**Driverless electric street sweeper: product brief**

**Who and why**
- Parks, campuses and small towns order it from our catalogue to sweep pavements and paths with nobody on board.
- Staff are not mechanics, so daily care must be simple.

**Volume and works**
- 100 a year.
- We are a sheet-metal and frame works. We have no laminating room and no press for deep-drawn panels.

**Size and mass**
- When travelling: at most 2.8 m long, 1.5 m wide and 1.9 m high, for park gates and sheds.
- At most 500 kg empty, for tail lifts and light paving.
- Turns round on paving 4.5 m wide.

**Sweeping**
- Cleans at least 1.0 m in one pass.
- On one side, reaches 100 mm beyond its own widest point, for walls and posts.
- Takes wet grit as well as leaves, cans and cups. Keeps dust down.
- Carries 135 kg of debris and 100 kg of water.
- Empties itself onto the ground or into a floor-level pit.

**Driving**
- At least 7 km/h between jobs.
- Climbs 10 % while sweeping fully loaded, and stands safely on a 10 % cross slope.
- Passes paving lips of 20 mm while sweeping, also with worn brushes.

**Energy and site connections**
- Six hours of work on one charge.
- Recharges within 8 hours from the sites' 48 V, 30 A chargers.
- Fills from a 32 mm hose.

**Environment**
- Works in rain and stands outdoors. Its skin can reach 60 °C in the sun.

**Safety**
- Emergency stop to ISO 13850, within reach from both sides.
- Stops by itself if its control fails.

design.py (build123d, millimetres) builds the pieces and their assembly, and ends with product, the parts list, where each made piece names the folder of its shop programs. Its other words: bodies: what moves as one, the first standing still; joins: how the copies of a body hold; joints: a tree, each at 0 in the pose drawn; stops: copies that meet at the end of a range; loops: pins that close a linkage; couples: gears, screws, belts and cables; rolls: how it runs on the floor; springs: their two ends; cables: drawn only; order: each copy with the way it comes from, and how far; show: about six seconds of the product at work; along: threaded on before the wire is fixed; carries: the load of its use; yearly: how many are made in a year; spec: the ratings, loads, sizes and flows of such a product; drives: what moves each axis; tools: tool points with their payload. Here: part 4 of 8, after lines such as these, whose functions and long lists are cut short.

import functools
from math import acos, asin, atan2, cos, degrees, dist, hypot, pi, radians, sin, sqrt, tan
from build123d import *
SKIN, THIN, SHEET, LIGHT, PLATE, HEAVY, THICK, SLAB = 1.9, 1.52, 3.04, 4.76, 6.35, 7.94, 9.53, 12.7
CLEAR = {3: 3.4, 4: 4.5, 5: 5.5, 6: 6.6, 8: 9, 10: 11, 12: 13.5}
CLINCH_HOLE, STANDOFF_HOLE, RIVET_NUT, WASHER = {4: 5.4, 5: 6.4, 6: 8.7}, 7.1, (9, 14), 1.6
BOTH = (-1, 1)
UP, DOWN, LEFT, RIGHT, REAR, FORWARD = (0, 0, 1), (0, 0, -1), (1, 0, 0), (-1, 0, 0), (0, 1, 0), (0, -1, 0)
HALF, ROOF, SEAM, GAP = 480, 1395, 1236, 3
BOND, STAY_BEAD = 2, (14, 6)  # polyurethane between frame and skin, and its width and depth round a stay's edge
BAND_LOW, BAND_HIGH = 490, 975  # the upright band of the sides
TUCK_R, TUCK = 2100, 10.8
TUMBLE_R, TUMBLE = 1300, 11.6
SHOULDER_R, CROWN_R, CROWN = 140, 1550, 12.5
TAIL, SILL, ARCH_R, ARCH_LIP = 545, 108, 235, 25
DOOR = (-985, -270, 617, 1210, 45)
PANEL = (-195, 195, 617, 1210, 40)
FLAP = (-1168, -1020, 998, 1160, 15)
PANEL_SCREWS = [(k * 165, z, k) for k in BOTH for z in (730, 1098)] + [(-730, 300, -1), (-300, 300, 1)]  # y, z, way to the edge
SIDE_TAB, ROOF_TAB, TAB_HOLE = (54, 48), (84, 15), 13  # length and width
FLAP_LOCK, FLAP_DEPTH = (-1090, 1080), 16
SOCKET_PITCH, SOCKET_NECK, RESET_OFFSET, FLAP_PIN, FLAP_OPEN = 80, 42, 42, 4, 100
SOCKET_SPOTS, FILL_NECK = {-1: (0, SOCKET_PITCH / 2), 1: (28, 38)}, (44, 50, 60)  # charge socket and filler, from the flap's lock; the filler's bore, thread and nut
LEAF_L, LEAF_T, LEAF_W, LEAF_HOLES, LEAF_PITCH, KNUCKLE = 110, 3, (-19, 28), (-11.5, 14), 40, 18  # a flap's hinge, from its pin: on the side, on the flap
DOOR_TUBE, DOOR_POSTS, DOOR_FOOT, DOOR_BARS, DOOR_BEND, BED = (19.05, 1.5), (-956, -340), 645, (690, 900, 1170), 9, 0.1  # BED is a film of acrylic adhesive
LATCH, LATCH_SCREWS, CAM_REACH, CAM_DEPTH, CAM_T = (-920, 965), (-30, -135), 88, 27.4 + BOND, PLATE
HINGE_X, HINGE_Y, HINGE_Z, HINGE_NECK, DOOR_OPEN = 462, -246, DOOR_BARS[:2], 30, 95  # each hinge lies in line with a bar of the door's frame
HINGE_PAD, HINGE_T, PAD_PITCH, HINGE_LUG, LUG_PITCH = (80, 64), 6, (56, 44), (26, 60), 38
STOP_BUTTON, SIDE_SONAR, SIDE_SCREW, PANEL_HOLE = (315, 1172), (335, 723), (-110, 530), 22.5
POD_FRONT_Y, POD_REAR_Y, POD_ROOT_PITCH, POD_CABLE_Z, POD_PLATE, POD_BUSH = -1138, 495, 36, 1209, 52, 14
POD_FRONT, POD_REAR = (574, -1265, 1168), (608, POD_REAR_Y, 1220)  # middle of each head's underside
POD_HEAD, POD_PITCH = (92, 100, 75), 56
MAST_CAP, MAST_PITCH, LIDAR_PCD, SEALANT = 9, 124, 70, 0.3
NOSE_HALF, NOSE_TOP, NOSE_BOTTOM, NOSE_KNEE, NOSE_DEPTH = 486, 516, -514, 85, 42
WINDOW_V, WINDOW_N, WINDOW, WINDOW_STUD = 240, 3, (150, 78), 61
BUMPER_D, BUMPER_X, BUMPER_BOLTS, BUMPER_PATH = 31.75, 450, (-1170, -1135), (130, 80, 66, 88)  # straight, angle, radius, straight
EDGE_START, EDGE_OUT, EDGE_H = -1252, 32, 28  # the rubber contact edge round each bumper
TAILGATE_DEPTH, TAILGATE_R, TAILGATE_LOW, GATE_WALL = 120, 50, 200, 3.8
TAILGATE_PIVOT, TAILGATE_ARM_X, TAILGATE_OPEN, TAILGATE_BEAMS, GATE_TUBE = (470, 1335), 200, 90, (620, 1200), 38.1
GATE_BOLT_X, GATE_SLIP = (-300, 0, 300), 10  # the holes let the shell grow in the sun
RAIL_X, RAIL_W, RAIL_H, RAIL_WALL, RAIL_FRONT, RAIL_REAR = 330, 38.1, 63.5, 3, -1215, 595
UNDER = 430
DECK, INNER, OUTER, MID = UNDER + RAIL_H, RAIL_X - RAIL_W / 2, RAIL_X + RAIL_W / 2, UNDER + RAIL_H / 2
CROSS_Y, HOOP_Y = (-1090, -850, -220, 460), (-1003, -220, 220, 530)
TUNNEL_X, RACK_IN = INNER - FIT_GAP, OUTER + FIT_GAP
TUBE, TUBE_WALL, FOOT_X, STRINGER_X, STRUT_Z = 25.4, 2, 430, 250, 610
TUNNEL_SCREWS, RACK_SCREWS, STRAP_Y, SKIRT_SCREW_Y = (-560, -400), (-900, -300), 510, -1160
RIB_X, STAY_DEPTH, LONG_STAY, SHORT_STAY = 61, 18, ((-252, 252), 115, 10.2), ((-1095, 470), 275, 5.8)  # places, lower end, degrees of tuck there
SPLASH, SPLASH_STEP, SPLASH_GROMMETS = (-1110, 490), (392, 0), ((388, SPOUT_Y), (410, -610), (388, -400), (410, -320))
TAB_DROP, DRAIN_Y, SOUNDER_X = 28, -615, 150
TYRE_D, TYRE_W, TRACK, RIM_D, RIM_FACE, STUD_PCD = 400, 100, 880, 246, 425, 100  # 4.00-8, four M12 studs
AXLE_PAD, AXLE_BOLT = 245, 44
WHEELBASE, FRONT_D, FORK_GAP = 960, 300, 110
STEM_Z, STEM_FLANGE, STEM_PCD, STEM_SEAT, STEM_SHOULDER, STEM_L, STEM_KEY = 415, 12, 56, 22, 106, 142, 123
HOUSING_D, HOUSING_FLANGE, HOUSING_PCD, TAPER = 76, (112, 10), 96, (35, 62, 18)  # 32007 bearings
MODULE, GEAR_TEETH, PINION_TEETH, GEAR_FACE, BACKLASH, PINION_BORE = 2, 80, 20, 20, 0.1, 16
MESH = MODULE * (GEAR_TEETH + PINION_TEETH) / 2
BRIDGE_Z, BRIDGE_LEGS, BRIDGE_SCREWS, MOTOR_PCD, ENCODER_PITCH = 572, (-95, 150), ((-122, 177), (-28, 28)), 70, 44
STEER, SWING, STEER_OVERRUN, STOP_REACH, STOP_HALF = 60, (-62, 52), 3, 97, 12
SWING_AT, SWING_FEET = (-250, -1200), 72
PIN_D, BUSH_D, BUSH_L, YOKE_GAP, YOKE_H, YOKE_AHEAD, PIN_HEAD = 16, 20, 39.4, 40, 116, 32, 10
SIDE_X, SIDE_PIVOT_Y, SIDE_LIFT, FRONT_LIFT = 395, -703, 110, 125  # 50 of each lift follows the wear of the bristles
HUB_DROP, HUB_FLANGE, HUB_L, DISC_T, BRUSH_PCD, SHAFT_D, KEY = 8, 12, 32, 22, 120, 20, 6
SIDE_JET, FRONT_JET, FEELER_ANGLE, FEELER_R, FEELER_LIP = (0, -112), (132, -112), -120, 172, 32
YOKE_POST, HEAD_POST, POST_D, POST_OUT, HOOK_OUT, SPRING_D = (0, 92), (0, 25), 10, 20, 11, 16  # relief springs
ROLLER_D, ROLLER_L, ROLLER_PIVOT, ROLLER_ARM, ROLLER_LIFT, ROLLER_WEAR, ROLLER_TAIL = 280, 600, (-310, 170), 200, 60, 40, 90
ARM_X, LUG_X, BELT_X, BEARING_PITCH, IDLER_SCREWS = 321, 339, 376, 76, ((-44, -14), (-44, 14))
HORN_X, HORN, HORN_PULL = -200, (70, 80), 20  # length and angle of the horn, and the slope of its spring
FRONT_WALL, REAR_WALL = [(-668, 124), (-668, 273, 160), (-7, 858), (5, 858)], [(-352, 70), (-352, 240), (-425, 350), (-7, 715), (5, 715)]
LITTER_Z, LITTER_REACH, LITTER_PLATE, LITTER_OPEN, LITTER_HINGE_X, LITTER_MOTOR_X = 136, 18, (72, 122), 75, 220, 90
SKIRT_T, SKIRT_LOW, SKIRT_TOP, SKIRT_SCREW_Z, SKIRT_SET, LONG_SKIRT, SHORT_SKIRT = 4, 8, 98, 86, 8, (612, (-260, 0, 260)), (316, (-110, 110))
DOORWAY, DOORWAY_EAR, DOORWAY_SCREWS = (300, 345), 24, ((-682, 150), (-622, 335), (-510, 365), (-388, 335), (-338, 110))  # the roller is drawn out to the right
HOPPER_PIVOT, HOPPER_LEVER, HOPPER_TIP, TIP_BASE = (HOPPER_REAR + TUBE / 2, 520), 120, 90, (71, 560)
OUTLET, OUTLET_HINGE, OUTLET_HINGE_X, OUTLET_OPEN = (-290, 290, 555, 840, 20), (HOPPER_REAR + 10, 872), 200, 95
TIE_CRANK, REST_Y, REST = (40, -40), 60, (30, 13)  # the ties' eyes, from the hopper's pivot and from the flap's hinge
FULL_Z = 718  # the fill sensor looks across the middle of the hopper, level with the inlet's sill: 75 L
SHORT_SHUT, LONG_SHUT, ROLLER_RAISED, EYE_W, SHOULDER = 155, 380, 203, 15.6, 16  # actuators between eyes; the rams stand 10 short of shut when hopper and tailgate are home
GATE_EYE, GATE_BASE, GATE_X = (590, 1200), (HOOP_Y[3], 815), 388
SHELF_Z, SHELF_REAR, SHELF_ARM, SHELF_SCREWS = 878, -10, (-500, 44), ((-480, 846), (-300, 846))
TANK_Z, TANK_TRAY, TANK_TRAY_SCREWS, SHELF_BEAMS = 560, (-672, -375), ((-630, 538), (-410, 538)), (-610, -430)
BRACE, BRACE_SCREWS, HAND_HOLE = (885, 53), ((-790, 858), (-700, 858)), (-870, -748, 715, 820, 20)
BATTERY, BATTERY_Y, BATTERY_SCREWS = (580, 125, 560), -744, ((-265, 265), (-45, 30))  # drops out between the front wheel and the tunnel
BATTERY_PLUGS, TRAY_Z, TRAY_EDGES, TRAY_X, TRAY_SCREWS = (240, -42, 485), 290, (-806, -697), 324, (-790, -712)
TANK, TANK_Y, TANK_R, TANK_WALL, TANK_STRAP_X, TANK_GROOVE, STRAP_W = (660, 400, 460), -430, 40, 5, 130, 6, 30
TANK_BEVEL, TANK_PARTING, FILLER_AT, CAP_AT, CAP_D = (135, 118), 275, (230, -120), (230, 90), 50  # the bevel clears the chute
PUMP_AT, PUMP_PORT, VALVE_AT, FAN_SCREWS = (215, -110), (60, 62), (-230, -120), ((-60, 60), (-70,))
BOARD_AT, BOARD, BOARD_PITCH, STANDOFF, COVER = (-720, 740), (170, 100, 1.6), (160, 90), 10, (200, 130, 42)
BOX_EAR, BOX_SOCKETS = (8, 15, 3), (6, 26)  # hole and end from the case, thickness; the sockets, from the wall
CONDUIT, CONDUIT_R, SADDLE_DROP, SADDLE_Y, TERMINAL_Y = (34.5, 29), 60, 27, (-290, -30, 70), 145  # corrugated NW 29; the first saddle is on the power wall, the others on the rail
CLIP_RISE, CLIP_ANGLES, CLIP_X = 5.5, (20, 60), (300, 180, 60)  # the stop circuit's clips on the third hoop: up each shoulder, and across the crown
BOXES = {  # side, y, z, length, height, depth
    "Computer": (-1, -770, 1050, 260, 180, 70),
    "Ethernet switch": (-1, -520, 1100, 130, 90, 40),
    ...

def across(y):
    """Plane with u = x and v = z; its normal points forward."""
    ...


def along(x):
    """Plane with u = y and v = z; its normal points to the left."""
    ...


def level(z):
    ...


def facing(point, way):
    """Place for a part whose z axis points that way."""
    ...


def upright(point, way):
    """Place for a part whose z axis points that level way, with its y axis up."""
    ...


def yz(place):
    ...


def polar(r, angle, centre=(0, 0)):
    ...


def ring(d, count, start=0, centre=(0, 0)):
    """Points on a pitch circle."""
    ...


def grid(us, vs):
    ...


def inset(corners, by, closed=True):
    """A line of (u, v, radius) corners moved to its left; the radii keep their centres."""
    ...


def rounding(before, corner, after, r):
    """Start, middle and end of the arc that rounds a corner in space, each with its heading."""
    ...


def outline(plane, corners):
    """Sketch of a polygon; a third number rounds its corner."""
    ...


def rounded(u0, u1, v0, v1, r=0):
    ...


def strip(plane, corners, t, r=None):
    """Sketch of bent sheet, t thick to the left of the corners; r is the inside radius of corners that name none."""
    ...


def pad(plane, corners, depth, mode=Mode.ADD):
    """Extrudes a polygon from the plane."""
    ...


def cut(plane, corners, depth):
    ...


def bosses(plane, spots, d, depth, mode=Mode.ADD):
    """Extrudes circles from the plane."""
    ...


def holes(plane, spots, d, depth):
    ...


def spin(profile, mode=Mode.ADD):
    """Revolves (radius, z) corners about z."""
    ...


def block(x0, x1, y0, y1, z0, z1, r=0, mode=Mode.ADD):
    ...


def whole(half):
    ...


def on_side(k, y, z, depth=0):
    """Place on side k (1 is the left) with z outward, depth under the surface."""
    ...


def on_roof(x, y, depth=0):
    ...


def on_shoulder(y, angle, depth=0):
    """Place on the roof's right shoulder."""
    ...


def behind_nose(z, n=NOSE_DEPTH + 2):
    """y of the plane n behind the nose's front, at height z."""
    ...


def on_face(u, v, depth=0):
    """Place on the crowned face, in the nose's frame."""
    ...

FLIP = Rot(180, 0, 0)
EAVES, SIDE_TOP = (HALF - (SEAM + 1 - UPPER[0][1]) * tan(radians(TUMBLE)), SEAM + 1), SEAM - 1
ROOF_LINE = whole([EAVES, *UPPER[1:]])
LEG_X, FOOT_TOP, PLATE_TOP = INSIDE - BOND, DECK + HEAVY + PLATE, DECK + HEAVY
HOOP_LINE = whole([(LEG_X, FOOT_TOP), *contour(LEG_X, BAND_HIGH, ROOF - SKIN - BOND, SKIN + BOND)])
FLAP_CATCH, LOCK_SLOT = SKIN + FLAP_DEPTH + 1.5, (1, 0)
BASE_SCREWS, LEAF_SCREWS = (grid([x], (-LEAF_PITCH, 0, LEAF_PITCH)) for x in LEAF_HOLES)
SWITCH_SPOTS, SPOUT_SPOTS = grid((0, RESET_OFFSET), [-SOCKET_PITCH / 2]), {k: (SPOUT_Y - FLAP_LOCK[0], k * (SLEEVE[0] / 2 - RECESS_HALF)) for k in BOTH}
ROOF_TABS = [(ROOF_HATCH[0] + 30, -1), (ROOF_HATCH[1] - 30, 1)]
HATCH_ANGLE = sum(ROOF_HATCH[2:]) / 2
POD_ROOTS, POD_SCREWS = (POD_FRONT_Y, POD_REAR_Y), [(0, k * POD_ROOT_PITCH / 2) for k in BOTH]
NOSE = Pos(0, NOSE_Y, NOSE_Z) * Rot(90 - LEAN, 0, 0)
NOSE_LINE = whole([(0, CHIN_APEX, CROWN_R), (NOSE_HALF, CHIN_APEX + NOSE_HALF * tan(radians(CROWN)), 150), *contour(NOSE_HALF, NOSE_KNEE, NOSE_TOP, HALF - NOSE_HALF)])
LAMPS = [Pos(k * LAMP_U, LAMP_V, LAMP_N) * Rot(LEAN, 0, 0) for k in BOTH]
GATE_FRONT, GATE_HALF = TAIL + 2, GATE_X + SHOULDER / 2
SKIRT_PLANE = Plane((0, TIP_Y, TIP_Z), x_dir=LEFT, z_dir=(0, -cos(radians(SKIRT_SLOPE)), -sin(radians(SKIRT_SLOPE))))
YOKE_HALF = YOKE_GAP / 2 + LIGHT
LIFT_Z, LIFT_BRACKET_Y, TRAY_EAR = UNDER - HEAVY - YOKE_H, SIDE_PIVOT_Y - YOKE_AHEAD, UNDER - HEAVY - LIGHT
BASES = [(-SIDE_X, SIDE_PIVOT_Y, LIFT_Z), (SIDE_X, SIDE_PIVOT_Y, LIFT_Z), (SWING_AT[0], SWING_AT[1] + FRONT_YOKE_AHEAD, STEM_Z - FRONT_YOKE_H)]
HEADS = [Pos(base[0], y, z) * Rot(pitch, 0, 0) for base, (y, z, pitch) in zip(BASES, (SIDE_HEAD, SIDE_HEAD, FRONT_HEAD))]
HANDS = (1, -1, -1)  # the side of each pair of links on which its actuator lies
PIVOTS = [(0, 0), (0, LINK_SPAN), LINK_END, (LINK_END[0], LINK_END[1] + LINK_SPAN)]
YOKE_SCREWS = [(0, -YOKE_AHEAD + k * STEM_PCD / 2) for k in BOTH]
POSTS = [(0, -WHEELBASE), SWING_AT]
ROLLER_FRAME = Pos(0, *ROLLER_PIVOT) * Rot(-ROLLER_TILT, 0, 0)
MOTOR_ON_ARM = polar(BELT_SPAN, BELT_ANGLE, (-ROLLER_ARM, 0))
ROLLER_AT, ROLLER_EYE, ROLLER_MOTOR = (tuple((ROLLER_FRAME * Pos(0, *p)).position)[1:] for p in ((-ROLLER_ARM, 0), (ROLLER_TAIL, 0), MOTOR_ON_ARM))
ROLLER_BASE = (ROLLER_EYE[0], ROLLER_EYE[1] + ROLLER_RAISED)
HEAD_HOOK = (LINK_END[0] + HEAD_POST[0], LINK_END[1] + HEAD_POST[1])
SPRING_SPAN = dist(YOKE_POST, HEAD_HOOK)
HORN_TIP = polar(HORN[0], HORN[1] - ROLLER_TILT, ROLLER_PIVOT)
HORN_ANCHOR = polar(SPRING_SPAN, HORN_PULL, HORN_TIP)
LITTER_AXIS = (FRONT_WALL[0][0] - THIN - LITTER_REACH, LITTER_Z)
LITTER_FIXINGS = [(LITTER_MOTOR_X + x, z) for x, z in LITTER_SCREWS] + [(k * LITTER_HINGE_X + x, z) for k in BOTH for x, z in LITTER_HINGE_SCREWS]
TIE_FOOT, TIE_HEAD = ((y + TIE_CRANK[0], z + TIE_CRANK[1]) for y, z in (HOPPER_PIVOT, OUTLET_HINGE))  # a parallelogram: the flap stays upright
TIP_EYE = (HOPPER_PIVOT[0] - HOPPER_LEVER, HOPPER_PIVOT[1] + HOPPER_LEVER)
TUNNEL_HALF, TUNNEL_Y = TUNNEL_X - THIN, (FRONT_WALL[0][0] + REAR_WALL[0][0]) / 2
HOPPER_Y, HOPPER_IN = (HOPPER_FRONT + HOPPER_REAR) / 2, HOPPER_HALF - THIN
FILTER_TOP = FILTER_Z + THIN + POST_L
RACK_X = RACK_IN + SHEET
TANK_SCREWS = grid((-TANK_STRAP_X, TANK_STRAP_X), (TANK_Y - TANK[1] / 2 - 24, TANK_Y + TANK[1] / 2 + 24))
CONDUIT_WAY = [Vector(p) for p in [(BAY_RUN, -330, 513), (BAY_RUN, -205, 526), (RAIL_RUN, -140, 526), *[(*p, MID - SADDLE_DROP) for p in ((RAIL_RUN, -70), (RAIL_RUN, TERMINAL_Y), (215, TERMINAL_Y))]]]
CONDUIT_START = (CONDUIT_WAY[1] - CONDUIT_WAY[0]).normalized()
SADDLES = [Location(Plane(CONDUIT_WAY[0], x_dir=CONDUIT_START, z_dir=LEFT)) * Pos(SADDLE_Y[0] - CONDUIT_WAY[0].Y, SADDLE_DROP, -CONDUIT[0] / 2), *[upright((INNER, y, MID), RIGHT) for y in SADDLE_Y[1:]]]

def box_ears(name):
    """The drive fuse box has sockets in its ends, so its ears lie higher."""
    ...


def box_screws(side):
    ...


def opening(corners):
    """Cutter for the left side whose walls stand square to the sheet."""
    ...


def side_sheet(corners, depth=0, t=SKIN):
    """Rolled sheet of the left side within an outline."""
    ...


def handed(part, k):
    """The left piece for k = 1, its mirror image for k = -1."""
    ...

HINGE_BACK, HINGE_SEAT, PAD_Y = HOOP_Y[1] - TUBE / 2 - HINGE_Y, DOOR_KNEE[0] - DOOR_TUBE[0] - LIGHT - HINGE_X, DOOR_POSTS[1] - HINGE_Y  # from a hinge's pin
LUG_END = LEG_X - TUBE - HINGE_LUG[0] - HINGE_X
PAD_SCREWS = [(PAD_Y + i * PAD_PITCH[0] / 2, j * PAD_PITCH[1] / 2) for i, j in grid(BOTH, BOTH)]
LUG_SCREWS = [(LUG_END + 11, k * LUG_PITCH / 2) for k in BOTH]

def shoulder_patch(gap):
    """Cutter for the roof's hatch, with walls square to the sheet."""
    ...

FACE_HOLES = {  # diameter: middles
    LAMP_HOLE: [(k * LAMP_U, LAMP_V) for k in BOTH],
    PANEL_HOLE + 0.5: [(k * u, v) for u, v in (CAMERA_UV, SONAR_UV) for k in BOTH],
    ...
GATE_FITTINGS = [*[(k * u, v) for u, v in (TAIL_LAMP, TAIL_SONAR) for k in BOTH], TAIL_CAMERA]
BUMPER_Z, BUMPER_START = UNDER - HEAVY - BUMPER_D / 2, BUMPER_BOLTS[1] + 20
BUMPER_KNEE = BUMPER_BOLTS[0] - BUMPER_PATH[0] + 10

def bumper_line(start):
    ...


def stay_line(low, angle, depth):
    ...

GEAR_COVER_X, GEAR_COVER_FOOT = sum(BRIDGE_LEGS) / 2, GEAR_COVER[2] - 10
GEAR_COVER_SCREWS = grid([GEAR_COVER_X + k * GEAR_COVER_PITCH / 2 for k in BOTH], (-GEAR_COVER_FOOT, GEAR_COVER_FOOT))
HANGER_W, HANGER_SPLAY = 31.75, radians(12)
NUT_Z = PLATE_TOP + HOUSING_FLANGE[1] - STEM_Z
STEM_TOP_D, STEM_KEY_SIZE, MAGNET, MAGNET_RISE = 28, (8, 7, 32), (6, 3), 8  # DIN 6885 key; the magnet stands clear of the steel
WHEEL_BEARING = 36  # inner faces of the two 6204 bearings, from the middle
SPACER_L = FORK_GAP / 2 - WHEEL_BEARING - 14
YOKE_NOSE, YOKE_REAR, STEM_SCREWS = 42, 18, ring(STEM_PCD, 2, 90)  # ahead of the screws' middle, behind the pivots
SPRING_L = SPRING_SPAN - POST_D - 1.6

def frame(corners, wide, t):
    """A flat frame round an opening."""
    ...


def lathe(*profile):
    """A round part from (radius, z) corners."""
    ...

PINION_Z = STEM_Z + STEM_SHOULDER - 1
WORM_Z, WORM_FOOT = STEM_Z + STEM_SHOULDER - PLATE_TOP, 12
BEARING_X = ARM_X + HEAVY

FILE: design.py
# ================================================================ bought fittings, lamps and sensors
@functools.cache
def make_hinge_base():
    """Concealed door hinge about z; x points out of the body, y to the hoop."""
    with BuildPart() as base:
        half, stop = HINGE_NECK / 2 + 5, DOOR_OPEN - 175
        block(LUG_END, 12, HINGE_BACK - HINGE_T, HINGE_BACK, -HINGE_LUG[1] / 2, HINGE_LUG[1] / 2)
        for z in (-half, half - 4.9):
            block(-8, 12, -15, HINGE_BACK, z, z + 4.9, 3)
        bosses(level(-half), [(0, 0)], 8, 2 * half)
        pad(level(-half), [polar(r, a) for r, a in ((7.5, stop), (14, stop), (14, stop + 35), (7.5, stop + 35))], 2 * half)
        holes(across(HINGE_BACK), LUG_SCREWS, 6, HINGE_T)
    return base.part


@functools.cache
def make_hinge_arm():
    with BuildPart() as arm:
        with BuildSketch(level(-HINGE_NECK / 2)) as neck:
            with BuildLine():
                Polyline(polar(45, -175), (0, 0), polar(7, 95), polar(53, -182.5))
                ThreePointArc(polar(53, -182.5), polar(53, -130), polar(53, -101))
                Line(polar(53, -101), polar(45, -101))
                ThreePointArc(polar(45, -101), polar(45, -130), polar(45, -175))
            make_face()
            Circle(7)
        extrude(neck.sketch, HINGE_NECK)
        pad(along(HINGE_SEAT), rounded(PAD_Y - HINGE_PAD[0] / 2, -44, -HINGE_PAD[1] / 2, HINGE_PAD[1] / 2, 4), -HINGE_T)
        holes(level(-HINGE_NECK / 2), [(0, 0)], 8.1, HINGE_NECK)
        holes(along(HINGE_SEAT), PAD_SCREWS, CLEAR[6], -HINGE_T)
    return arm.part


def lip_seal(corners, k):
    with BuildPart() as lip:  # the door or flap presses it from 5.6 to 4
        side_sheet(inset(corners, GAP + 1), SKIN - 1.6, 2)
    with BuildPart() as seal:
        side_sheet(inset(corners, -4), SKIN, 4)
        add(lip.part)
        add(opening(inset(corners, 9)), mode=Mode.SUBTRACT)
    return handed(seal.part, k)


@functools.cache
def make_door_seal(k):
    return lip_seal(rounded(*DOOR), k)


@functools.cache
def make_flap_seal(k):
    return lip_seal(rounded(*FLAP), k)


@functools.cache
def make_panel_seal():
    with BuildPart() as seal:
        side_sheet(inset(rounded(*PANEL), -0.4))
        add(opening(inset(rounded(*PANEL), GAP)), mode=Mode.SUBTRACT)
    return seal.part


@functools.cache
def make_roof_hatch_seal():
    with BuildPart() as seal:
        extrude(strip(across(TAIL), ROOF_LINE, SKIN), 400)
        add(shoulder_patch(-0.4), mode=Mode.INTERSECT)
        add(shoulder_patch(GAP), mode=Mode.SUBTRACT)
    return seal.part


@functools.cache
def make_seam_bead():
    """Sealant in the seam between roof and side."""
    with BuildPart() as bead:
        side_sheet(rounded(behind_nose(SEAM + 1), TAIL, SIDE_TOP, SEAM + 5))
    return bead.part


@functools.cache
def make_hoop_bead():
    """Spacer pads in each bead keep its thickness while it cures"""
    with BuildPart() as bead:
        extrude(strip(Plane.XZ, inset(HOOP_LINE, -BOND, False), BOND), TUBE / 2, both=True)
    return bead.part


@functools.cache
def make_stay_bead(low, angle):
    wide, deep = STAY_BEAD
    with BuildPart() as bead:
        extrude(strip(level((LIGHT - wide) / 2), stay_line(low, angle, 0), deep), wide)
        extrude(strip(Plane.XY, stay_line(low - deep, angle, BOND), deep), LIGHT, mode=Mode.SUBTRACT)
    return bead.part


@functools.cache
def make_floor_bead():
    with BuildPart() as bead:
        block(-BOND / 2, BOND / 2, *SPLASH, -THIN, BOND)
    return bead.part

@functools.cache
def make_nose_seal():
    """On the surround's rim; the edges of roof and sides press it from 2.8 to 2."""
    with BuildPart() as seal:
        add(frame(inset(NOSE_LINE, 12), 11.5, 2.8))
        block(-2 * HALF, 2 * HALF, 2 * NOSE_BOTTOM, -310, 0, 3, mode=Mode.SUBTRACT)
    return seal.part


@functools.cache
def make_bumper_edge():
    with BuildPart() as edge:
        with BuildSketch(across(EDGE_START)):
            add(outline(Plane.XY, [(6, -EDGE_H / 2), (EDGE_OUT, -EDGE_H / 2, 12), (EDGE_OUT, EDGE_H / 2, 12), (6, EDGE_H / 2)]))
            Circle(BUMPER_D / 2, mode=Mode.SUBTRACT)
        sweep(path=bumper_line(EDGE_START))
    return edge.part


def hinge_leaf(x0, x1, screws):
    """A countersunk leaf, drawn with the filler that beds it on the rolled sheet"""
    top = LEAF_T - FLAP_PIN
    block(x0, x1, -LEAF_L / 2, LEAF_L / 2, -2 * FLAP_PIN, top)
    bosses(along(x0), [(0, -FLAP_PIN - TUMBLE_R)], 2 * TUMBLE_R, x1 - x0, Mode.SUBTRACT)
    with Locations(*[(*spot, top) for spot in screws]):
        CounterSinkHole(CLEAR[4] / 2, SUNK_HEAD / 2, counter_sink_angle=90)


KNUCKLE_ENDS, KNUCKLE_L, SUNK_HEAD = (-KNUCKLE / 2, LEAF_L / 2 - KNUCKLE), (LEAF_L - 3 * KNUCKLE) / 2, 8.96  # the flap's two knuckles; ISO 10642 M4


@functools.cache
def make_service_hinge_base():
    """At a flap's front edge: the pin runs along y, and z points out of the body."""
    with BuildPart() as base:
        top = LEAF_T - FLAP_PIN
        hinge_leaf(LEAF_W[0], -GAP / 2, BASE_SCREWS)
        bosses(across(LEAF_L / 2), [(0, 0)], 2 * FLAP_PIN, LEAF_L)
        stop = [polar(top, FLAP_OPEN + 90, polar(out, FLAP_OPEN)) for out in (0, 7.5)]
        pad(across(LEAF_L / 2), [*stop, (-3.5, 7), (-6.5, top), (0, top)], LEAF_L)
        for y in KNUCKLE_ENDS:
            holes(across(y), [(0, 0)], 2 * FLAP_PIN + 0.2, KNUCKLE_L)
        bosses(across(LEAF_L / 2), [(0, 0)], 3, LEAF_L)
    return base.part


@functools.cache
def make_service_hinge_leaf():
    with BuildPart() as leaf:
        hinge_leaf(FLAP_PIN, LEAF_W[1], LEAF_SCREWS)
        for y in KNUCKLE_ENDS:
            bosses(across(y - 0.1), [(0, 0)], 2 * FLAP_PIN, KNUCKLE_L - 0.2)
            block(0, FLAP_PIN, y + 0.1 - KNUCKLE_L, y - 0.1, -FLAP_PIN, LEAF_T - FLAP_PIN)
        holes(across(LEAF_L / 2), [(0, 0)], 3.1, LEAF_L)
    return leaf.part


@functools.cache
def make_flap_lock():
    with BuildPart() as lock:
        spin([(3.05, -9), (6, -9), (6, 0), (11, 0), (10.5, 3), (3.05, 3)])
        cut(level(3), [(-1.5, -7), (7, -7), (7, 0), (-1.5, 0)], -1.5)  # the wing's stops
    return lock.part


@functools.cache
def make_flap_wing():
    """Turned by hand; its cross pin locks behind the socket plate."""
    with BuildPart() as wing:
        spin([(0, -FLAP_CATCH - 3), (3, -FLAP_CATCH - 3), (3, 3.1), (10, 3.1), (10, 4.5), (0, 4.5)])
        block(-2, 2, -10, 10, 4.5, 14, 1.5)
        block(-1.5, 0, -6, 0, 1.7, 3.1)
        holes(across(3), [(0, -FLAP_CATCH)], 3, 6)
    return wing.part


@functools.cache
def make_lock_cap():
    """Closes the slot for the lock's pin from behind."""
    return lathe((10.6, 0), (12.5, 0), (12.5, 10, 2), (0, 10), (0, 8), (10.6, 8))


@functools.cache
def make_latch(k):
    """Escutcheon with the key cylinder; z points out of the door, y up."""
    with BuildPart() as latch:
        block(-22, 22, -156, 26, 0.12, 9, 5)
        block(-22, 22, -156, 8, 0, 9, 5)
        bosses(level(9), [(0, -132)], 26, 12)
        block(-1, 1, -141, -123, 21, 42, 0.5)
        bosses(Plane.XY, [(0, 0)], 18.6, -14)
        holes(level(-14), [(0, 0)], 12.1, 30)
        holes(Plane.XY, grid([0], LATCH_SCREWS), 5, 8.5)
        cut(level(9), [(-3, -13), (13, -13), (13, 0), (-3, 0)], -3)  # the handle's stops
    return handed(latch.part, k)


@functools.cache
def make_latch_handle(k):
    with BuildPart() as handle:
        block(-11, 11, -112, 16, 9.1, 19, 6)
        spin([(0, -CAM_DEPTH), (6, -CAM_DEPTH), (6, 10), (0, 10)])
        block(-3, 0, -11, 0, 6.2, 10)
        block(-4, 4, -4, 4, -CAM_DEPTH - CAM_T + 0.2, -CAM_DEPTH)
        holes(level(-CAM_DEPTH - CAM_T), [(0, 0)], 5, 14)
    return handed(handle.part, k)


def panel_unit(front, behind=26, d=22):
    """A unit for a round panel hole: its profile in front, and a threaded neck."""
    return lathe((0, -behind), (d / 2, -behind), (d / 2, 0), *front)


@functools.cache
def make_sonar():
    return panel_unit([(14, 0), (13, 2.5), (9, 2.5), (9, 1.5), (0, 1.5)])


@functools.cache
def make_microphone():
    return panel_unit([(8.5, 0), (8, 2), (0, 2)], 20, 12)


@functools.cache
def make_camera():
    return panel_unit([(27, 0), (24, 18, 4), (16, 18), (11, 9), (8, 13, 6), (0, 13)], 40)


@functools.cache
def make_stop_collar():
    return panel_unit([(33, 0), (31, 8, 2), (26, 8), (25, 4), (0, 4)], 45)


@functools.cache
def make_stop_button():
    return lathe((0, 4), (9, 4), (9, 12), (20, 12), (20, 22, 7), (0, 22))


@functools.cache
def make_tail_lamp():
    return panel_unit([(55, 0), (55, 18, 14), (0, 18)])


@functools.cache
def make_socket():
    return panel_unit([(27, 0), (27, 9), (18, 9), (18, 2), (0, 2)], 45, SOCKET_NECK)


@functools.cache
def make_filler():
    """An open neck under a screw cap: what the tank can't take runs back into the recess, and down its drain."""
    mouth, neck, rim = (d / 2 for d in FILL_NECK)
    return lathe((16, -75), (18, -75), (18, -45), (neck, -38), (neck, 0), (rim, 0), (rim, 9, 3), (0, 9), (0, 4), (mouth, 4), (mouth, -35), (16, -42))


@functools.cache
def make_push_switch():
    return panel_unit([(15, 0), (14, 6), (10, 6), (10, 9, 2), (0, 9)], 40)


@functools.cache
def make_sounder():
    return panel_unit([(24, 0), (24, 30, 4), (14, 30), (6, 12), (0, 12)])


@functools.cache
def make_drain_cock():
    with BuildPart() as cock:
        add(panel_unit([(14, 0), (14, 30, 3), (0, 30)]))
        block(-4, 4, -18, 18, 30, 42, 2)
        bosses(across(-10), [(0, 15)], 12, 16)
    return cock.part


@functools.cache
def make_isolator():
    with BuildPart() as switch:
        add(panel_unit([(18, 0), (18, 4), (0, 4)], 40))
        block(-16, 16, -4, 4, 4, 11, 2)
    return switch.part


@functools.cache
def make_headlamp():
    return lathe((0, -55), (30, -55), (50, -30), (50, 0), (62, 0), (62, 12, 4), (52, 12), (52, 5), (0, 5))


@functools.cache
def make_headlamp_lens():
    with BuildPart() as lens:
        spin([(0, 5), (52, 5), (52, 11), (0, 11)])
        for spot, d in (((0, 24), 40), ((0, -26), 34), ((-33, 2), 22), ((33, 2), 22)):
            with Locations((*spot, 11)):
                add(lathe((0, 0), (d / 2, 0), (d / 2 - 3, 5, 6), (0, 5)))
    return lens.part


@functools.cache
def make_window_sensor():
    with BuildPart() as sensor:
        block(3 - WINDOW[0] / 2, WINDOW[0] / 2 - 3, 3 - WINDOW[1] / 2, WINDOW[1] / 2 - 3, 0, 5, 31)
        block(-58, 58, 0, 28, 3, 5, 10, Mode.SUBTRACT)
        block(-58, -3, -28, -3, 3, 5, 10, Mode.SUBTRACT)
        block(-48, 48, -23, 23, -60, 0, 9)
        bosses(Plane.XY, grid((-WINDOW_STUD, WINDOW_STUD), [0]), 6, -16)
    return sensor.part


@functools.cache
def make_lidar():
    with BuildPart() as lidar:
        spin([(0, 0), (51, 0), (51, 24), (48, 24), (48, 94), (51, 94), (50, 107, 8), (0, 107)])
        holes(Plane.XY, ring(LIDAR_PCD, 3, 90), 4, 12)
    return lidar.part


@functools.cache
def make_lidar_window():
    return lathe((48, 24), (51.5, 24), (50.5, 94), (48, 94))


@functools.cache
def make_antenna():
    return lathe((0, -32), (6, -32), (6, 0), (58, 0), (60, 5), (75, 5), (75, 11, 4), (40, 32, 90), (0, 32))


def hanging(flange, body):
    """A unit under a pod; z points down."""
    with BuildPart() as unit:
        spin([(0, -12), (12, -12), (12, 0), (flange, 0), *body])
        holes(Plane.XY, grid([0], (-POD_PITCH / 2, POD_PITCH / 2)), CLEAR[4], 4)
        holes(level(4), grid([0], (-POD_PITCH / 2, POD_PITCH / 2)), 9, 70)
    return unit.part


@functools.cache
def make_amber_lamp():
    return hanging(38, [(37, 62, 33), (0, 62)])


@functools.cache
def make_pod_camera():
    return hanging(35, [(35, 4), (23, 4), (23, 28, 22), (0, 28)])


@functools.cache
def make_end_plug():
    r = BUMPER_D / 2
    return lathe((0, -14), (r - TUBE_WALL - 0.5, -14), (r - TUBE_WALL + 0.25, -11), (r - TUBE_WALL + 0.25, 0), (r, 0), (r, 5, 4), (0, 5))


@functools.cache
def make_jet():
    """Push-in elbow with a fan nozzle under it."""
    return lathe((0, -12), (5, -12), (5, 0), (8, 0), (8, 8), (6.5, 8), (6.5, 30), (0, 30))


@functools.cache
def make_tank_fitting():
    return lathe((4, -TANK_WALL - 4), (10, -TANK_WALL - 4), (10, 0), (18, 0), (18, 4), (9, 4), (9, 18), (4, 18))


@functools.cache
def make_filler_elbow():
    with BuildPart() as elbow:
        spin([(0, -TANK_WALL), (SOCKET_NECK / 2, -TANK_WALL), (SOCKET_NECK / 2, 0), (30, 0), (30, 4), (21, 4), (21, 50, 10), (0, 50)])
        bosses(Plane.XZ, [(0, 27)], 36, 60)
        holes(Plane.XZ, [(0, 27)], 32, 60)
        holes(level(-TANK_WALL), [(0, 0)], 34, TANK_WALL + 44)
    return elbow.part


@functools.cache
def make_tank_cap():
    """A spin-weld neck with its screw lid and gasket, drawn as one"""
    r = CAP_D / 2
    return lathe((r - 4, -TANK_WALL), (r, -TANK_WALL), (r, 0), (r + 10, 0), (r + 10, 4), (r + 5, 4), (r + 5, 28, 4), (0, 28), (0, 24), (r - 4, 24))


@functools.cache
def make_level_sensor():
    """Its rubber bush snaps into the tank; the probe ends a little above the floor."""
    probe = 20 - TANK[2]
    return lathe((0, probe), (6, probe), (6, -12), (9, -12), (10.6, -TANK_WALL - 0.6), (10, -TANK_WALL), (10, 0), (18, 0), (18, 20, 4), (0, 20))


@functools.cache
def make_grommet(t):
    return lathe((21, -2), (29, -2), (29, 0), (25, 0), (25, t), (29, t), (29, t + 2), (21, t + 2))


@functools.cache
def make_edge_trim():
    with BuildPart() as trim:
        window = rounded(*HAND_HOLE)
        pad(level(-2), inset(window, -6), SHEET + 4)
        cut(level(-2), inset(window, 3), SHEET + 4)
        add(frame(window, 8, SHEET), mode=Mode.SUBTRACT)
    return trim.part


@functools.cache
def make_pod_bush():
    return lathe((5, -PLATE), (POD_BUSH / 2, -PLATE), (POD_BUSH / 2, 0), (9, 0), (9, 1.5), (5, 1.5))


@functools.cache
def make_gland():
    return lathe((3, -3), (6.5, -3), (8, 0), (7, 0), (7, THIN), (10, THIN), (10, THIN + 2), (3, THIN + 2))


@functools.cache
def make_conduit():
    """Takes the transaxle's leads over the rail and along its inside, away from the tyre; its ribs are left plain"""
    with BuildPart() as conduit:
        with BuildLine() as path:
            bends = [rounding(*CONDUIT_WAY[n - 1:n + 2], CONDUIT_R) for n in range(1, len(CONDUIT_WAY) - 1)]
            ends = [CONDUIT_WAY[0], *[at for bend in bends for at, _ in bend[::2]], CONDUIT_WAY[-1]]
            for start, end in zip(ends[::2], ends[1::2]):
                Line(start, end)
            for bend in bends:
                ThreePointArc([at for at, _ in bend])
        with BuildSketch(Plane(CONDUIT_WAY[0], z_dir=CONDUIT_START)):
            Circle(CONDUIT[0] / 2)
            Circle(CONDUIT[1] / 2, mode=Mode.SUBTRACT)
        sweep(path=path.wire())
    return conduit.part


@functools.cache
def make_saddle():
    """Its screw is the origin, and the conduit runs along x."""
    with BuildPart() as saddle:
        r = CONDUIT[0] / 2
        extrude(strip(Plane.YZ, [(-SADDLE_DROP - r, 6), (-SADDLE_DROP - r, 2 * r, r), (r - SADDLE_DROP, 2 * r, r), (r - SADDLE_DROP, 0), (9, 0)], THIN), 8, both=True)
        holes(Plane.XY, [(0, 0)], CLEAR[6], THIN)
    return saddle.part


@functools.cache
def make_cable_clip():
    """The lead runs along x."""
    with BuildPart() as clip:
        block(-9.5, 9.5, -9.5, 9.5, 0, 2, 2)
        pad(along(-3), rounded(-4.5, 4.5, 0, CLIP_RISE + 4.5, 2), 6)
        holes(along(-3), [(0, CLIP_RISE)], 5.5, 6)
    return clip.part


@functools.cache
def make_junction_box():
    with BuildPart() as box:
        block(-60, 60, -40, 40, 0, 35, 6)
    return box.part


@functools.cache
def make_battery():
    with BuildPart() as pack:
        a, b, high = BATTERY[0] / 2, BATTERY[1] / 2, BATTERY[2]
        x, y, z = BATTERY_PLUGS
        block(-a, a, -b, b, 0, high, 8)
        block(x - 10, a, -b, b, z - 55, high, 0, Mode.SUBTRACT)
        block(x - 10, x, y - 16, y + 16, z - 42, z + 34, 3)  # sockets for minus, plus and the charger
        holes(Plane.XY, grid(*BATTERY_SCREWS), 8, 18)
    return pack.part


@functools.cache
def make_box(name):
    """A sealed electrical unit, screwed by its ears from the door's side, with cooling fins and a row of keyed sockets that look down."""
    length, high, depth = BOXES[name][3:]
    with BuildPart() as box:
        block(-length / 2, length / 2, -high / 2, high / 2, 0, depth, 4)
        if length >= 140 and "box" not in name:
            with Locations(level(depth)):
                with GridLocations(14, 1, int(length // 14) - 1, 1):
                    Box(9, high, 16, mode=Mode.SUBTRACT)
        block(6 - length / 2, length / 2 - 6, -high / 2 - 12, -high / 2, *BOX_SOCKETS, 2)
        if name == "Drive fuse box":  # plus comes from the rear, minus from the front and goes on upward
            block(15, 35, high / 2, high / 2 + 12, *BOX_SOCKETS, 2)
            block(length / 2, length / 2 + 12, -10, 10, *BOX_SOCKETS, 2)
            block(-length / 2 - 12, -length / 2, -10, 10, *BOX_SOCKETS, 2)
        ears = box_ears(name)
        block(-length / 2 - BOX_EAR[1], length / 2 + BOX_EAR[1], ears[0][1] - 9, ears[0][1] + 9, 0, BOX_EAR[2], 4)
        holes(Plane.XY, ears, CLEAR[5], BOX_EAR[2])
    return box.part


@functools.cache
def make_pump():
    with BuildPart() as pump:
        block(-52, 52, -35, 35, 0, 14, 5)
        bosses(along(-85), [(0, 46)], 68, 115)
        block(30, 85, -40, 40, 8, 86, 10)
        bosses(across(55), [PUMP_PORT], 16, 110)
        holes(Plane.XY, grid((-40, 40), [0]), 5, 12)
    return pump.part


@functools.cache
def make_valve():
    with BuildPart() as valve:
        block(-55, 55, -18, 18, 0, 34, 3)
        bosses(level(34), grid((-34, 0, 34), [0]), 28, 40)
        bosses(across(-18), grid((-34, 0, 34), [18]), 13, 12)
        holes(Plane.XY, grid((-40, 40), [0]), 5, 12)
    return valve.part


# ================================================================ where every copy lies; right comes before left, the front brush last
def pair(x, y, z):
    """A left piece, and the same piece turned round for the right."""
    return [Pos(-x, y, z) * Rot(0, 0, 180), Pos(x, y, z)]


def edgewise(x, t, y=0, z=0, sides=BOTH):
    """Plates of thickness t that stand lengthwise, from x outward."""
    return [Location(along(x if k > 0 else -x - t)) * Pos(y, z) for k in sides]


def outward(x, y, z, way=1):
    """On both sides, looking out of the body, or into it for way = -1."""
    return [facing((k * x, y, z), (k * way, 0, 0)) for k in BOTH]


def spread(places, spots, z=0, turn=Rot()):
    return [place * Pos(*spot, z) * turn for place in places for spot in spots]


def moved(places, by):
    return [place * by for place in places]


def strut(x, a, b, motor=1):
    """An actuator's case at a and its rod at b; motor picks the side that the motor lies on."""
    return [Location(Plane((x, *end), x_dir=(motor, 0, 0), z_dir=(0, b[0] - a[0], b[1] - a[1]))) for end in (a, b)]


def pivot(unit, n, out=0):
    """One of a lift's four pivots, out from its middle toward the actuator."""
    return facing(Vector(BASES[unit]) + Vector(HANDS[unit] * out, *PIVOTS[n]), (HANDS[unit], 0, 0))


HERE, UNITS = Pos(), range(3)
HOOPS = [Pos(0, y, 0) for y in HOOP_Y]
HOOP_FACE, HOOP_DEPTH = HOOP_Y[2] - TUBE / 2, SKIN + BOND + TUBE / 2
CLIP_SPOTS = whole([(-p.position.X, p.position.Z) for p in [on_shoulder(0, a, HOOP_DEPTH) for a in CLIP_ANGLES] + [on_roof(-x, 0, HOOP_DEPTH) for x in CLIP_X]])
CLIP_TURNS = [90 + a for a in CLIP_ANGLES] + [-degrees(asin(x / CROWN_R)) for x in CLIP_X]
CLIPS = [Location(across(HOOP_FACE)) * Pos(*spot) * Rot(0, 0, turn) for spot, turn in zip(CLIP_SPOTS, CLIP_TURNS + [-a for a in CLIP_TURNS[::-1]])]
LONG_STAYS, SHORT_STAYS = ([pair(0, y, 0)[n] * Location(across(LIGHT / 2)) for n in (0, 1) for y in places] for places in (LONG_STAY[0], SHORT_STAY[0]))
SIDE_LUGS = [upright((k * LEG_X, *SIDE_SCREW), (k, 0, 0)) for k in BOTH]
POST_AT = [Pos(*post, PLATE_TOP) for post in POSTS]
STEM_AT = [Pos(*post, STEM_Z) for post in POSTS]
CONES = [place for stem in STEM_AT for place in (stem * Pos(0, 0, STEM_SEAT), stem * Pos(0, 0, NUT_Z) * FLIP)]
BRIDGE_TOP = Pos(*POSTS[0], BRIDGE_Z + LIGHT)
SERVO, PINION, GEAR = BRIDGE_TOP * Pos(MESH, 0), Pos(MESH, -WHEELBASE, PINION_Z) * Rot(0, 0, 180 / PINION_TEETH), STEM_AT[0] * Pos(0, 0, STEM_SHOULDER)
FRONT_WHEEL = facing((0, -WHEELBASE, FRONT_D / 2), LEFT)
HALF_SHAFTS, WHEELS = outward(RIM_FACE, 0, TYRE_D / 2), outward(TRACK / 2, 0, TYRE_D / 2)
PINS = [pivot(unit, n, YOKE_HALF) for unit in UNITS for n in range(4)]
YOKE_SEATS = spread([Pos(*base) for base in BASES[:2]], YOKE_SCREWS, YOKE_H - LIGHT, FLIP) + spread(STEM_AT[1:], STEM_SCREWS, -HEAVY, FLIP)
LIFTS = [strut(pivot(unit, 0, YOKE_HALF + PIN_HEAD + SHOULDER / 2).position.X, yz(pivot(unit, 0)), yz(pivot(unit, 3)), -1) for unit in UNITS]
LIFTS += [strut(SHOULDER / 2 - ARM_X, ROLLER_BASE, ROLLER_EYE, -1)]
TIP_X = OUTER + HEAVY
RAMS = [*[strut(k * (TIP_X + SHOULDER / 2), TIP_BASE, TIP_EYE) for k in BOTH], strut(GATE_X, GATE_BASE, GATE_EYE, -1)]
MOTORS, FEELER = moved(HEADS, Pos(0, 0, LIGHT)), HEADS[2] * Rot(0, 0, FEELER_ANGLE) * Pos(0, 0, LIGHT)
DISCS = moved(HEADS, Pos(0, 0, -HUB_DROP - HUB_FLANGE))
PIVOT_TUBES = [facing((0, *point), LEFT) for point in (ROLLER_PIVOT, HOPPER_PIVOT)]
FLANGES = [ROLLER_FRAME * facing((k * x, -ROLLER_ARM, 0), (k, 0, 0)) for k, x in zip(BOTH, (BEARING_X + HEAVY, BEARING_X))]
DRIVE_SIDE = ROLLER_FRAME * Location(along(BEARING_X))
DOORWAYS = [outward(TUNNEL_X, *spot)[n] for n in (0, 1) for spot in DOORWAY_SCREWS]
ROLLER_DRIVE = ROLLER_FRAME * facing((ARM_X, *MOTOR_ON_ARM), RIGHT)
PULLEYS = [facing((BELT_X, *ROLLER_AT), LEFT), ROLLER_FRAME * facing((BELT_X, *MOTOR_ON_ARM), LEFT)]
LONG_SEATS = [upright((0, FRONT_WALL[0][0] - THIN, SKIRT_SCREW_Z), FORWARD), upright((0, REAR_WALL[0][0] + THIN, SKIRT_SCREW_Z), REAR)]
SHORT_SEATS = [upright((k * (TUNNEL_X + THIN), TUNNEL_Y, SKIRT_SCREW_Z), (k, 0, 0)) for k in BOTH]
SKIRT_FIXINGS = spread(LONG_SEATS, grid(LONG_SKIRT[1], [0])) + spread(SHORT_SEATS, grid(SHORT_SKIRT[1], [0]))
CLAMP = Pos(0, HOPPER_Y, FILTER_TOP)
FILL_SENSOR = facing((HOPPER_IN, HOPPER_Y, FULL_Z), RIGHT)
FLAP_HINGES = [Location(Plane((k * OUTLET_HINGE_X, *OUTLET_HINGE), x_dir=DOWN, z_dir=LEFT)) for k in BOTH]
TIE_X = LUG_X - SHOULDER / 2
TIE_SEATS = outward(LUG_X, *TIE_FOOT, -1) + outward(LUG_X - SHOULDER, *TIE_HEAD)
ROLLER_EYES = [facing((-ARM_X, *point), LEFT) for point in (ROLLER_BASE, ROLLER_EYE)]
TUNNEL_SEATS = [upright((k * INNER, y, MID), (-k, 0, 0)) for k in BOTH for y in TUNNEL_SCREWS]
RACK_SEATS = [upright((k * OUTER, y, MID), (k, 0, 0)) for k in BOTH for y in RACK_SCREWS + TUNNEL_SCREWS[:1]]
STRAP_SEAT = upright((-OUTER, STRAP_Y, MID), RIGHT)
BRACE_SEATS = [outward(RACK_IN, *spot)[n] for n in (0, 1) for spot in BRACE_SCREWS]
POD_PLATES = [on_side(k, y, POD_CABLE_Z, SKIN + POD_PLATE**2 / 8 / TUMBLE_R) for y in POD_ROOTS for k in BOTH]
SHELF, TRAY, TANK_AT = Pos(0, 0, SHELF_Z), Pos(0, BATTERY_Y, TRAY_Z), Pos(0, TANK_Y, TANK_Z)
STRAP_FEET = [Pos(x, y, SHELF_Z if y > TANK_Y else TANK_Z) for ahead in (0, 1) for x, y in TANK_SCREWS[ahead::2]]
BOX_SEATS = [facing((k * RACK_X, y, z), (k, 0, 0)) for k in BOTH for y, z in box_screws(k)]
LITTER, LITTER_MOTOR = Pos(0, *LITTER_AXIS), Pos(LITTER_MOTOR_X, *LITTER_AXIS)
LITTER_SEATS = [LITTER * facing((x, LITTER_REACH, z), FORWARD) for x, z in LITTER_FIXINGS]
DRAIN, SOUNDER = upright((SHEET + 4 - OUTER, DRAIN_Y, UNDER - TAB_DROP), RIGHT) * Pos(0, 0, SHEET), upright((SOUNDER_X, CROSS_Y[0] - 10, UNDER - TAB_DROP), FORWARD)
HOOKS = [(BASES[unit][0] - HANDS[unit] * YOKE_HALF, -HANDS[unit], *[(BASES[unit][1] + y, BASES[unit][2] + z) for y, z in (YOKE_POST, HEAD_HOOK)]) for unit in UNITS]
HOOKS += [(HORN_X + LIGHT, 1, HORN_ANCHOR, HORN_TIP)]  # the plates' face, the way out of it, the fixed post and the moving one
SPRINGS = [strut(x + k * HOOK_OUT, fast, moves)[0] * Pos(0, 0, (SPRING_SPAN - SPRING_L) / 2) for x, k, fast, moves in HOOKS]
CONTROLLER = upright((-RACK_X, *BOARD_AT), RIGHT)
PANEL_SEATS = [on_side(k, y, z) * Rot(0, 0, 90 - 90 * way) for k in BOTH for y, z, way in PANEL_SCREWS]
ROOF_SEATS = [Location(Plane(seat.position, x_dir=(0, way, 0), z_dir=Plane(seat).z_dir)) for y, way in ROOF_TABS for seat in [on_shoulder(y, HATCH_ANGLE)]]
TAB_SAG = [SIDE_TAB[1] ** 2 / 8 * ((z > BAND_HIGH) / TUMBLE_R + (z < BAND_LOW) / TUCK_R) for _, z, _ in 2 * PANEL_SCREWS]  # of the rolled sheet over a flat tab
TABS = [seat * Pos(0, 0, -SKIN - sag) for seat, sag in zip(PANEL_SEATS, TAB_SAG)]
HATCH_TABS = moved(ROOF_SEATS, Pos(0, 0, -SKIN - ROOF_TAB[1] ** 2 / 8 / SHOULDER_R))
SOCKET_PLATES = [on_side(k, *FLAP_LOCK, SKIN + FLAP_DEPTH) for k in BOTH]
SOCKETS = [place * Pos(*SOCKET_SPOTS[k], SHEET) for place, k in zip(SOCKET_PLATES, BOTH)]
SWITCHES = spread(SOCKET_PLATES[:1], SWITCH_SPOTS, SHEET)
against_side = lambda k, y, z, side: on_side(k, y, z, SKIN + BED + side / 2) * Rot(0, 0, 90)  # a square tube that runs lengthwise
HINGES = [Pos(k * HINGE_X, HINGE_Y, z) * Rot(0, 90 - 90 * k, 0) for k in BOTH for z in HINGE_Z]
HINGE_PLATES, HINGE_LUGS = moved(HINGES, Location(along(HINGE_SEAT))), moved(HINGES, Location(across(HINGE_BACK + LIGHT)))
LATCHES = [upright((k * HALF, *LATCH), (k, 0, 0)) for k in BOTH]
GATE = upright((0, GATE_FRONT, 0), REAR)
GATE_UNITS = spread([GATE], GATE_FITTINGS, TAILGATE_DEPTH)
GATE_BOLTS = spread([GATE], [(x, z) for z in TAILGATE_BEAMS for x in GATE_BOLT_X], TAILGATE_DEPTH)
SIDE_UNITS = [on_side(k, *spot) for k in BOTH for spot in (STOP_BUTTON, SIDE_SONAR)]
FACE_UNITS = [NOSE * on_face(*spot) for spot in FACE_HOLES[PANEL_HOLE + 0.5] + FACE_HOLES[13]]
HEADLAMPS = [NOSE * lamp for lamp in LAMPS]
UNDER_PODS = [Pos(k * x, y, z) * FLIP for x, y, z in (POD_FRONT, POD_REAR) for k in BOTH]
BUMPERS = [Pos(k * BUMPER_X, 0, BUMPER_Z) * Rot(0, 90 - 90 * k, 0) for k in BOTH]
BUMPER_END = polar(BUMPER_PATH[3], -90 - BUMPER_PATH[1], polar(BUMPER_PATH[2], -BUMPER_PATH[1], (-BUMPER_PATH[2], BUMPER_KNEE)))
SKIRT = Location(SKIRT_PLANE)
behind = lambda places, t: moved(places, Pos(0, 0, -t) * FLIP)
radial = lambda place, r, z: place * facing((0, r + 8, z), REAR)

AT = {
    # chassis
    "Rail": [Pos(k * RAIL_X, 0, MID) for k in BOTH],
    "Cross member": [Pos(0, y, MID) * Rot(0, 0, 90) for y in CROSS_Y],
    "Steering rib": [Pos(k * RIB_X, sum(CROSS_Y[:2]) / 2, MID) for k in BOTH],
    "Outrigger": [place for y in HOOP_Y for place in pair(FOOT_X, y, DECK)],
    "Steering plate": [Pos(*POSTS[0], DECK)],
    "Swing plate": [Pos(*SWING_AT, DECK)],

    "Lift bracket": [Pos(-SIDE_X, LIFT_BRACKET_Y, UNDER) * Rot(0, 180, 0), Pos(SIDE_X, LIFT_BRACKET_Y, UNDER - HEAVY)],
    "Bumper bracket": pair(BUMPER_X, sum(BUMPER_BOLTS) / 2, UNDER - HEAVY),
    "Axle hanger": [Pos(k * RAIL_X, 0, AXLE_PAD) for k in BOTH],
    "Hanger web": edgewise(RAIL_X - HANGER_W / 2 - SHEET, SHEET, 0, AXLE_PAD),
    "Steering stop": [Pos(*post) * Location(across(STOP_REACH + HEAVY)) for post in POSTS],
    "Roller hanger": edgewise(LUG_X, HEAVY, *ROLLER_PIVOT),
    "Roller lug": edgewise(ARM_X, HEAVY, *ROLLER_BASE, [-1]),
    "Hopper lug": edgewise(LUG_X, HEAVY, *HOPPER_PIVOT),
    "Tip lug": edgewise(OUTER, HEAVY, *TIP_BASE),
    "Long stay": LONG_STAYS,
    "Short stay": SHORT_STAYS,
    "Splash floor": [Pos(0, 0, DECK) * Rot(0, 180, 0), Pos(0, 0, DECK - THIN)],
    "Side lug": SIDE_LUGS,
    "Floor grommet": [Pos(k * x, y, DECK - THIN) for k in BOTH for x, y in SPLASH_GROMMETS],
    "Hanging tab": moved([DRAIN, SOUNDER], Pos(0, 0, -SHEET)),
    "Drain cock": [DRAIN],
    "Sounder": [SOUNDER],
    "Spring lug": [Location(along(HORN_X)) * Pos(*HORN_ANCHOR)],
    "Rivet nut": behind([*TUNNEL_SEATS, *RACK_SEATS, STRAP_SEAT, *SADDLES[1:]], 0),
    "Hopper rest": [Pos(k * RAIL_X, REST_Y, DECK) * FLIP for k in BOTH],
    "Earthing strap": [STRAP_SEAT],
    "Strap screw": [STRAP_SEAT * Pos(0, 0, SKIRT_T), *moved(SADDLES, Pos(0, 0, THIN))],
    # rear axle
    "Transaxle": [Pos(0, 0, TYRE_D / 2)],
    "Half shaft": HALF_SHAFTS,
    "Axle bolt": spread([Pos(0, 0, AXLE_PAD - 12)], grid((-RAIL_X, RAIL_X), (-AXLE_BOLT, AXLE_BOLT)), 0, FLIP),
    "Axle nut": spread([Pos(0, 0, AXLE_PAD + PLATE)], grid((-RAIL_X, RAIL_X), (-AXLE_BOLT, AXLE_BOLT))),
    "Rim": WHEELS,
    "Tyre": WHEELS,
    "Wheel nut": spread(HALF_SHAFTS, ring(STUD_PCD, 4, 45), 4),
    # steering and swing posts
    "Head housing": POST_AT,
    "Housing screw": spread(POST_AT, ring(HOUSING_PCD, 4, 45), HOUSING_FLANGE[1]),
    "Stem": STEM_AT,
    "Bearing cone": CONES,
    "Bearing cup": CONES,
    "Shaft seal": moved(STEM_AT, Pos(0, 0, STEM_SEAT - 7.3)),
    "Grease ring": moved(STEM_AT, Pos(0, 0, NUT_Z)),
    "Lock nut": moved(STEM_AT, Pos(0, 0, NUT_Z + 0.5)),
    "Key": moved(STEM_AT, Pos(0, 0, STEM_KEY)),
    "Magnet holder": moved(STEM_AT, Pos(0, 0, STEM_L)),
    "Magnet": moved(STEM_AT, Pos(0, 0, STEM_L + MAGNET_RISE - MAGNET[1])),
    "Gear": [GEAR],
    "Pinion": [PINION],
    "Pinion washer": [PINION * FLIP],
    "Pinion screw": behind([PINION], 2.5),
    "Set screw": [radial(GEAR, STEM_TOP_D / 2, GEAR_FACE + 7), radial(PINION, PINION_BORE / 2, GEAR_FACE + 9), radial(PULLEYS[0], SHAFT_D / 2, 16), radial(PULLEYS[1], 7, 16), *[radial(flange, 12.5, 25) for flange in FLANGES]],
    "Bridge": POST_AT[:1],
    "Bridge washer": spread(POST_AT[:1], grid(*BRIDGE_SCREWS), LIGHT),
    "Bridge screw": spread(POST_AT[:1], grid(*BRIDGE_SCREWS), LIGHT + WASHER),
    "Gear cover": [POST_AT[0] * Pos(GEAR_COVER_X, 0) * Rot(0, 0, angle) for angle in (0, 180)],
    "Gear cover screw": spread(POST_AT[:1], GEAR_COVER_SCREWS, THIN),
    "Steering servo": [SERVO],
    "Steering shaft": [SERVO * Rot(0, 0, 180 / PINION_TEETH)],
    "Servo screw": spread([SERVO], ring(MOTOR_PCD, 4, 45), -LIGHT, FLIP),
    "Encoder": [BRIDGE_TOP],
    "Encoder screw": spread([BRIDGE_TOP], ring(ENCODER_PITCH, 2), 4),
    "Fork crown": STEM_AT[:1],
    "Fork leg": edgewise(FORK_GAP / 2, HEAVY, -WHEELBASE, FRONT_D / 2),
    "Fork screw": spread(STEM_AT[:1], ring(STEM_PCD, 4), -SLAB, FLIP),
    "Front axle": [FRONT_WHEEL],
    "Front rim": [FRONT_WHEEL],
    "Front tyre": [FRONT_WHEEL],
    "Wheel bearing inner": outward(WHEEL_BEARING, -WHEELBASE, FRONT_D / 2),
    "Wheel bearing outer": outward(WHEEL_BEARING, -WHEELBASE, FRONT_D / 2),
    "Spacer": outward(FORK_GAP / 2 - SPACER_L, -WHEELBASE, FRONT_D / 2),
    "Front axle screw": outward(FORK_GAP / 2 + HEAVY, -WHEELBASE, FRONT_D / 2),
    "Swing gearmotor": POST_AT[1:],
    "Swing sleeve": POST_AT[1:],
    "Swing washer": spread(POST_AT[1:], grid((-SWING_FEET, SWING_FEET), [0]), WORM_FOOT),
    "Swing screw": spread(POST_AT[1:], grid((-SWING_FEET, SWING_FEET), [0]), WORM_FOOT + WASHER),
    # brush units
    "Yoke plate": [Pos(*base) * Pos(0, 0, YOKE_H) for base in BASES[:2]],
    "Yoke cheek": [Pos(*base) * place for base in BASES[:2] for place in edgewise(YOKE_GAP / 2, LIGHT)],
    "Yoke washer": YOKE_SEATS,
    "Yoke screw": moved(YOKE_SEATS, Pos(0, 0, WASHER)),
    "Front yoke plate": STEM_AT[1:],
    "Front yoke cheek": [Pos(*BASES[2]) * place for place in edgewise(YOKE_GAP / 2, LIGHT)],
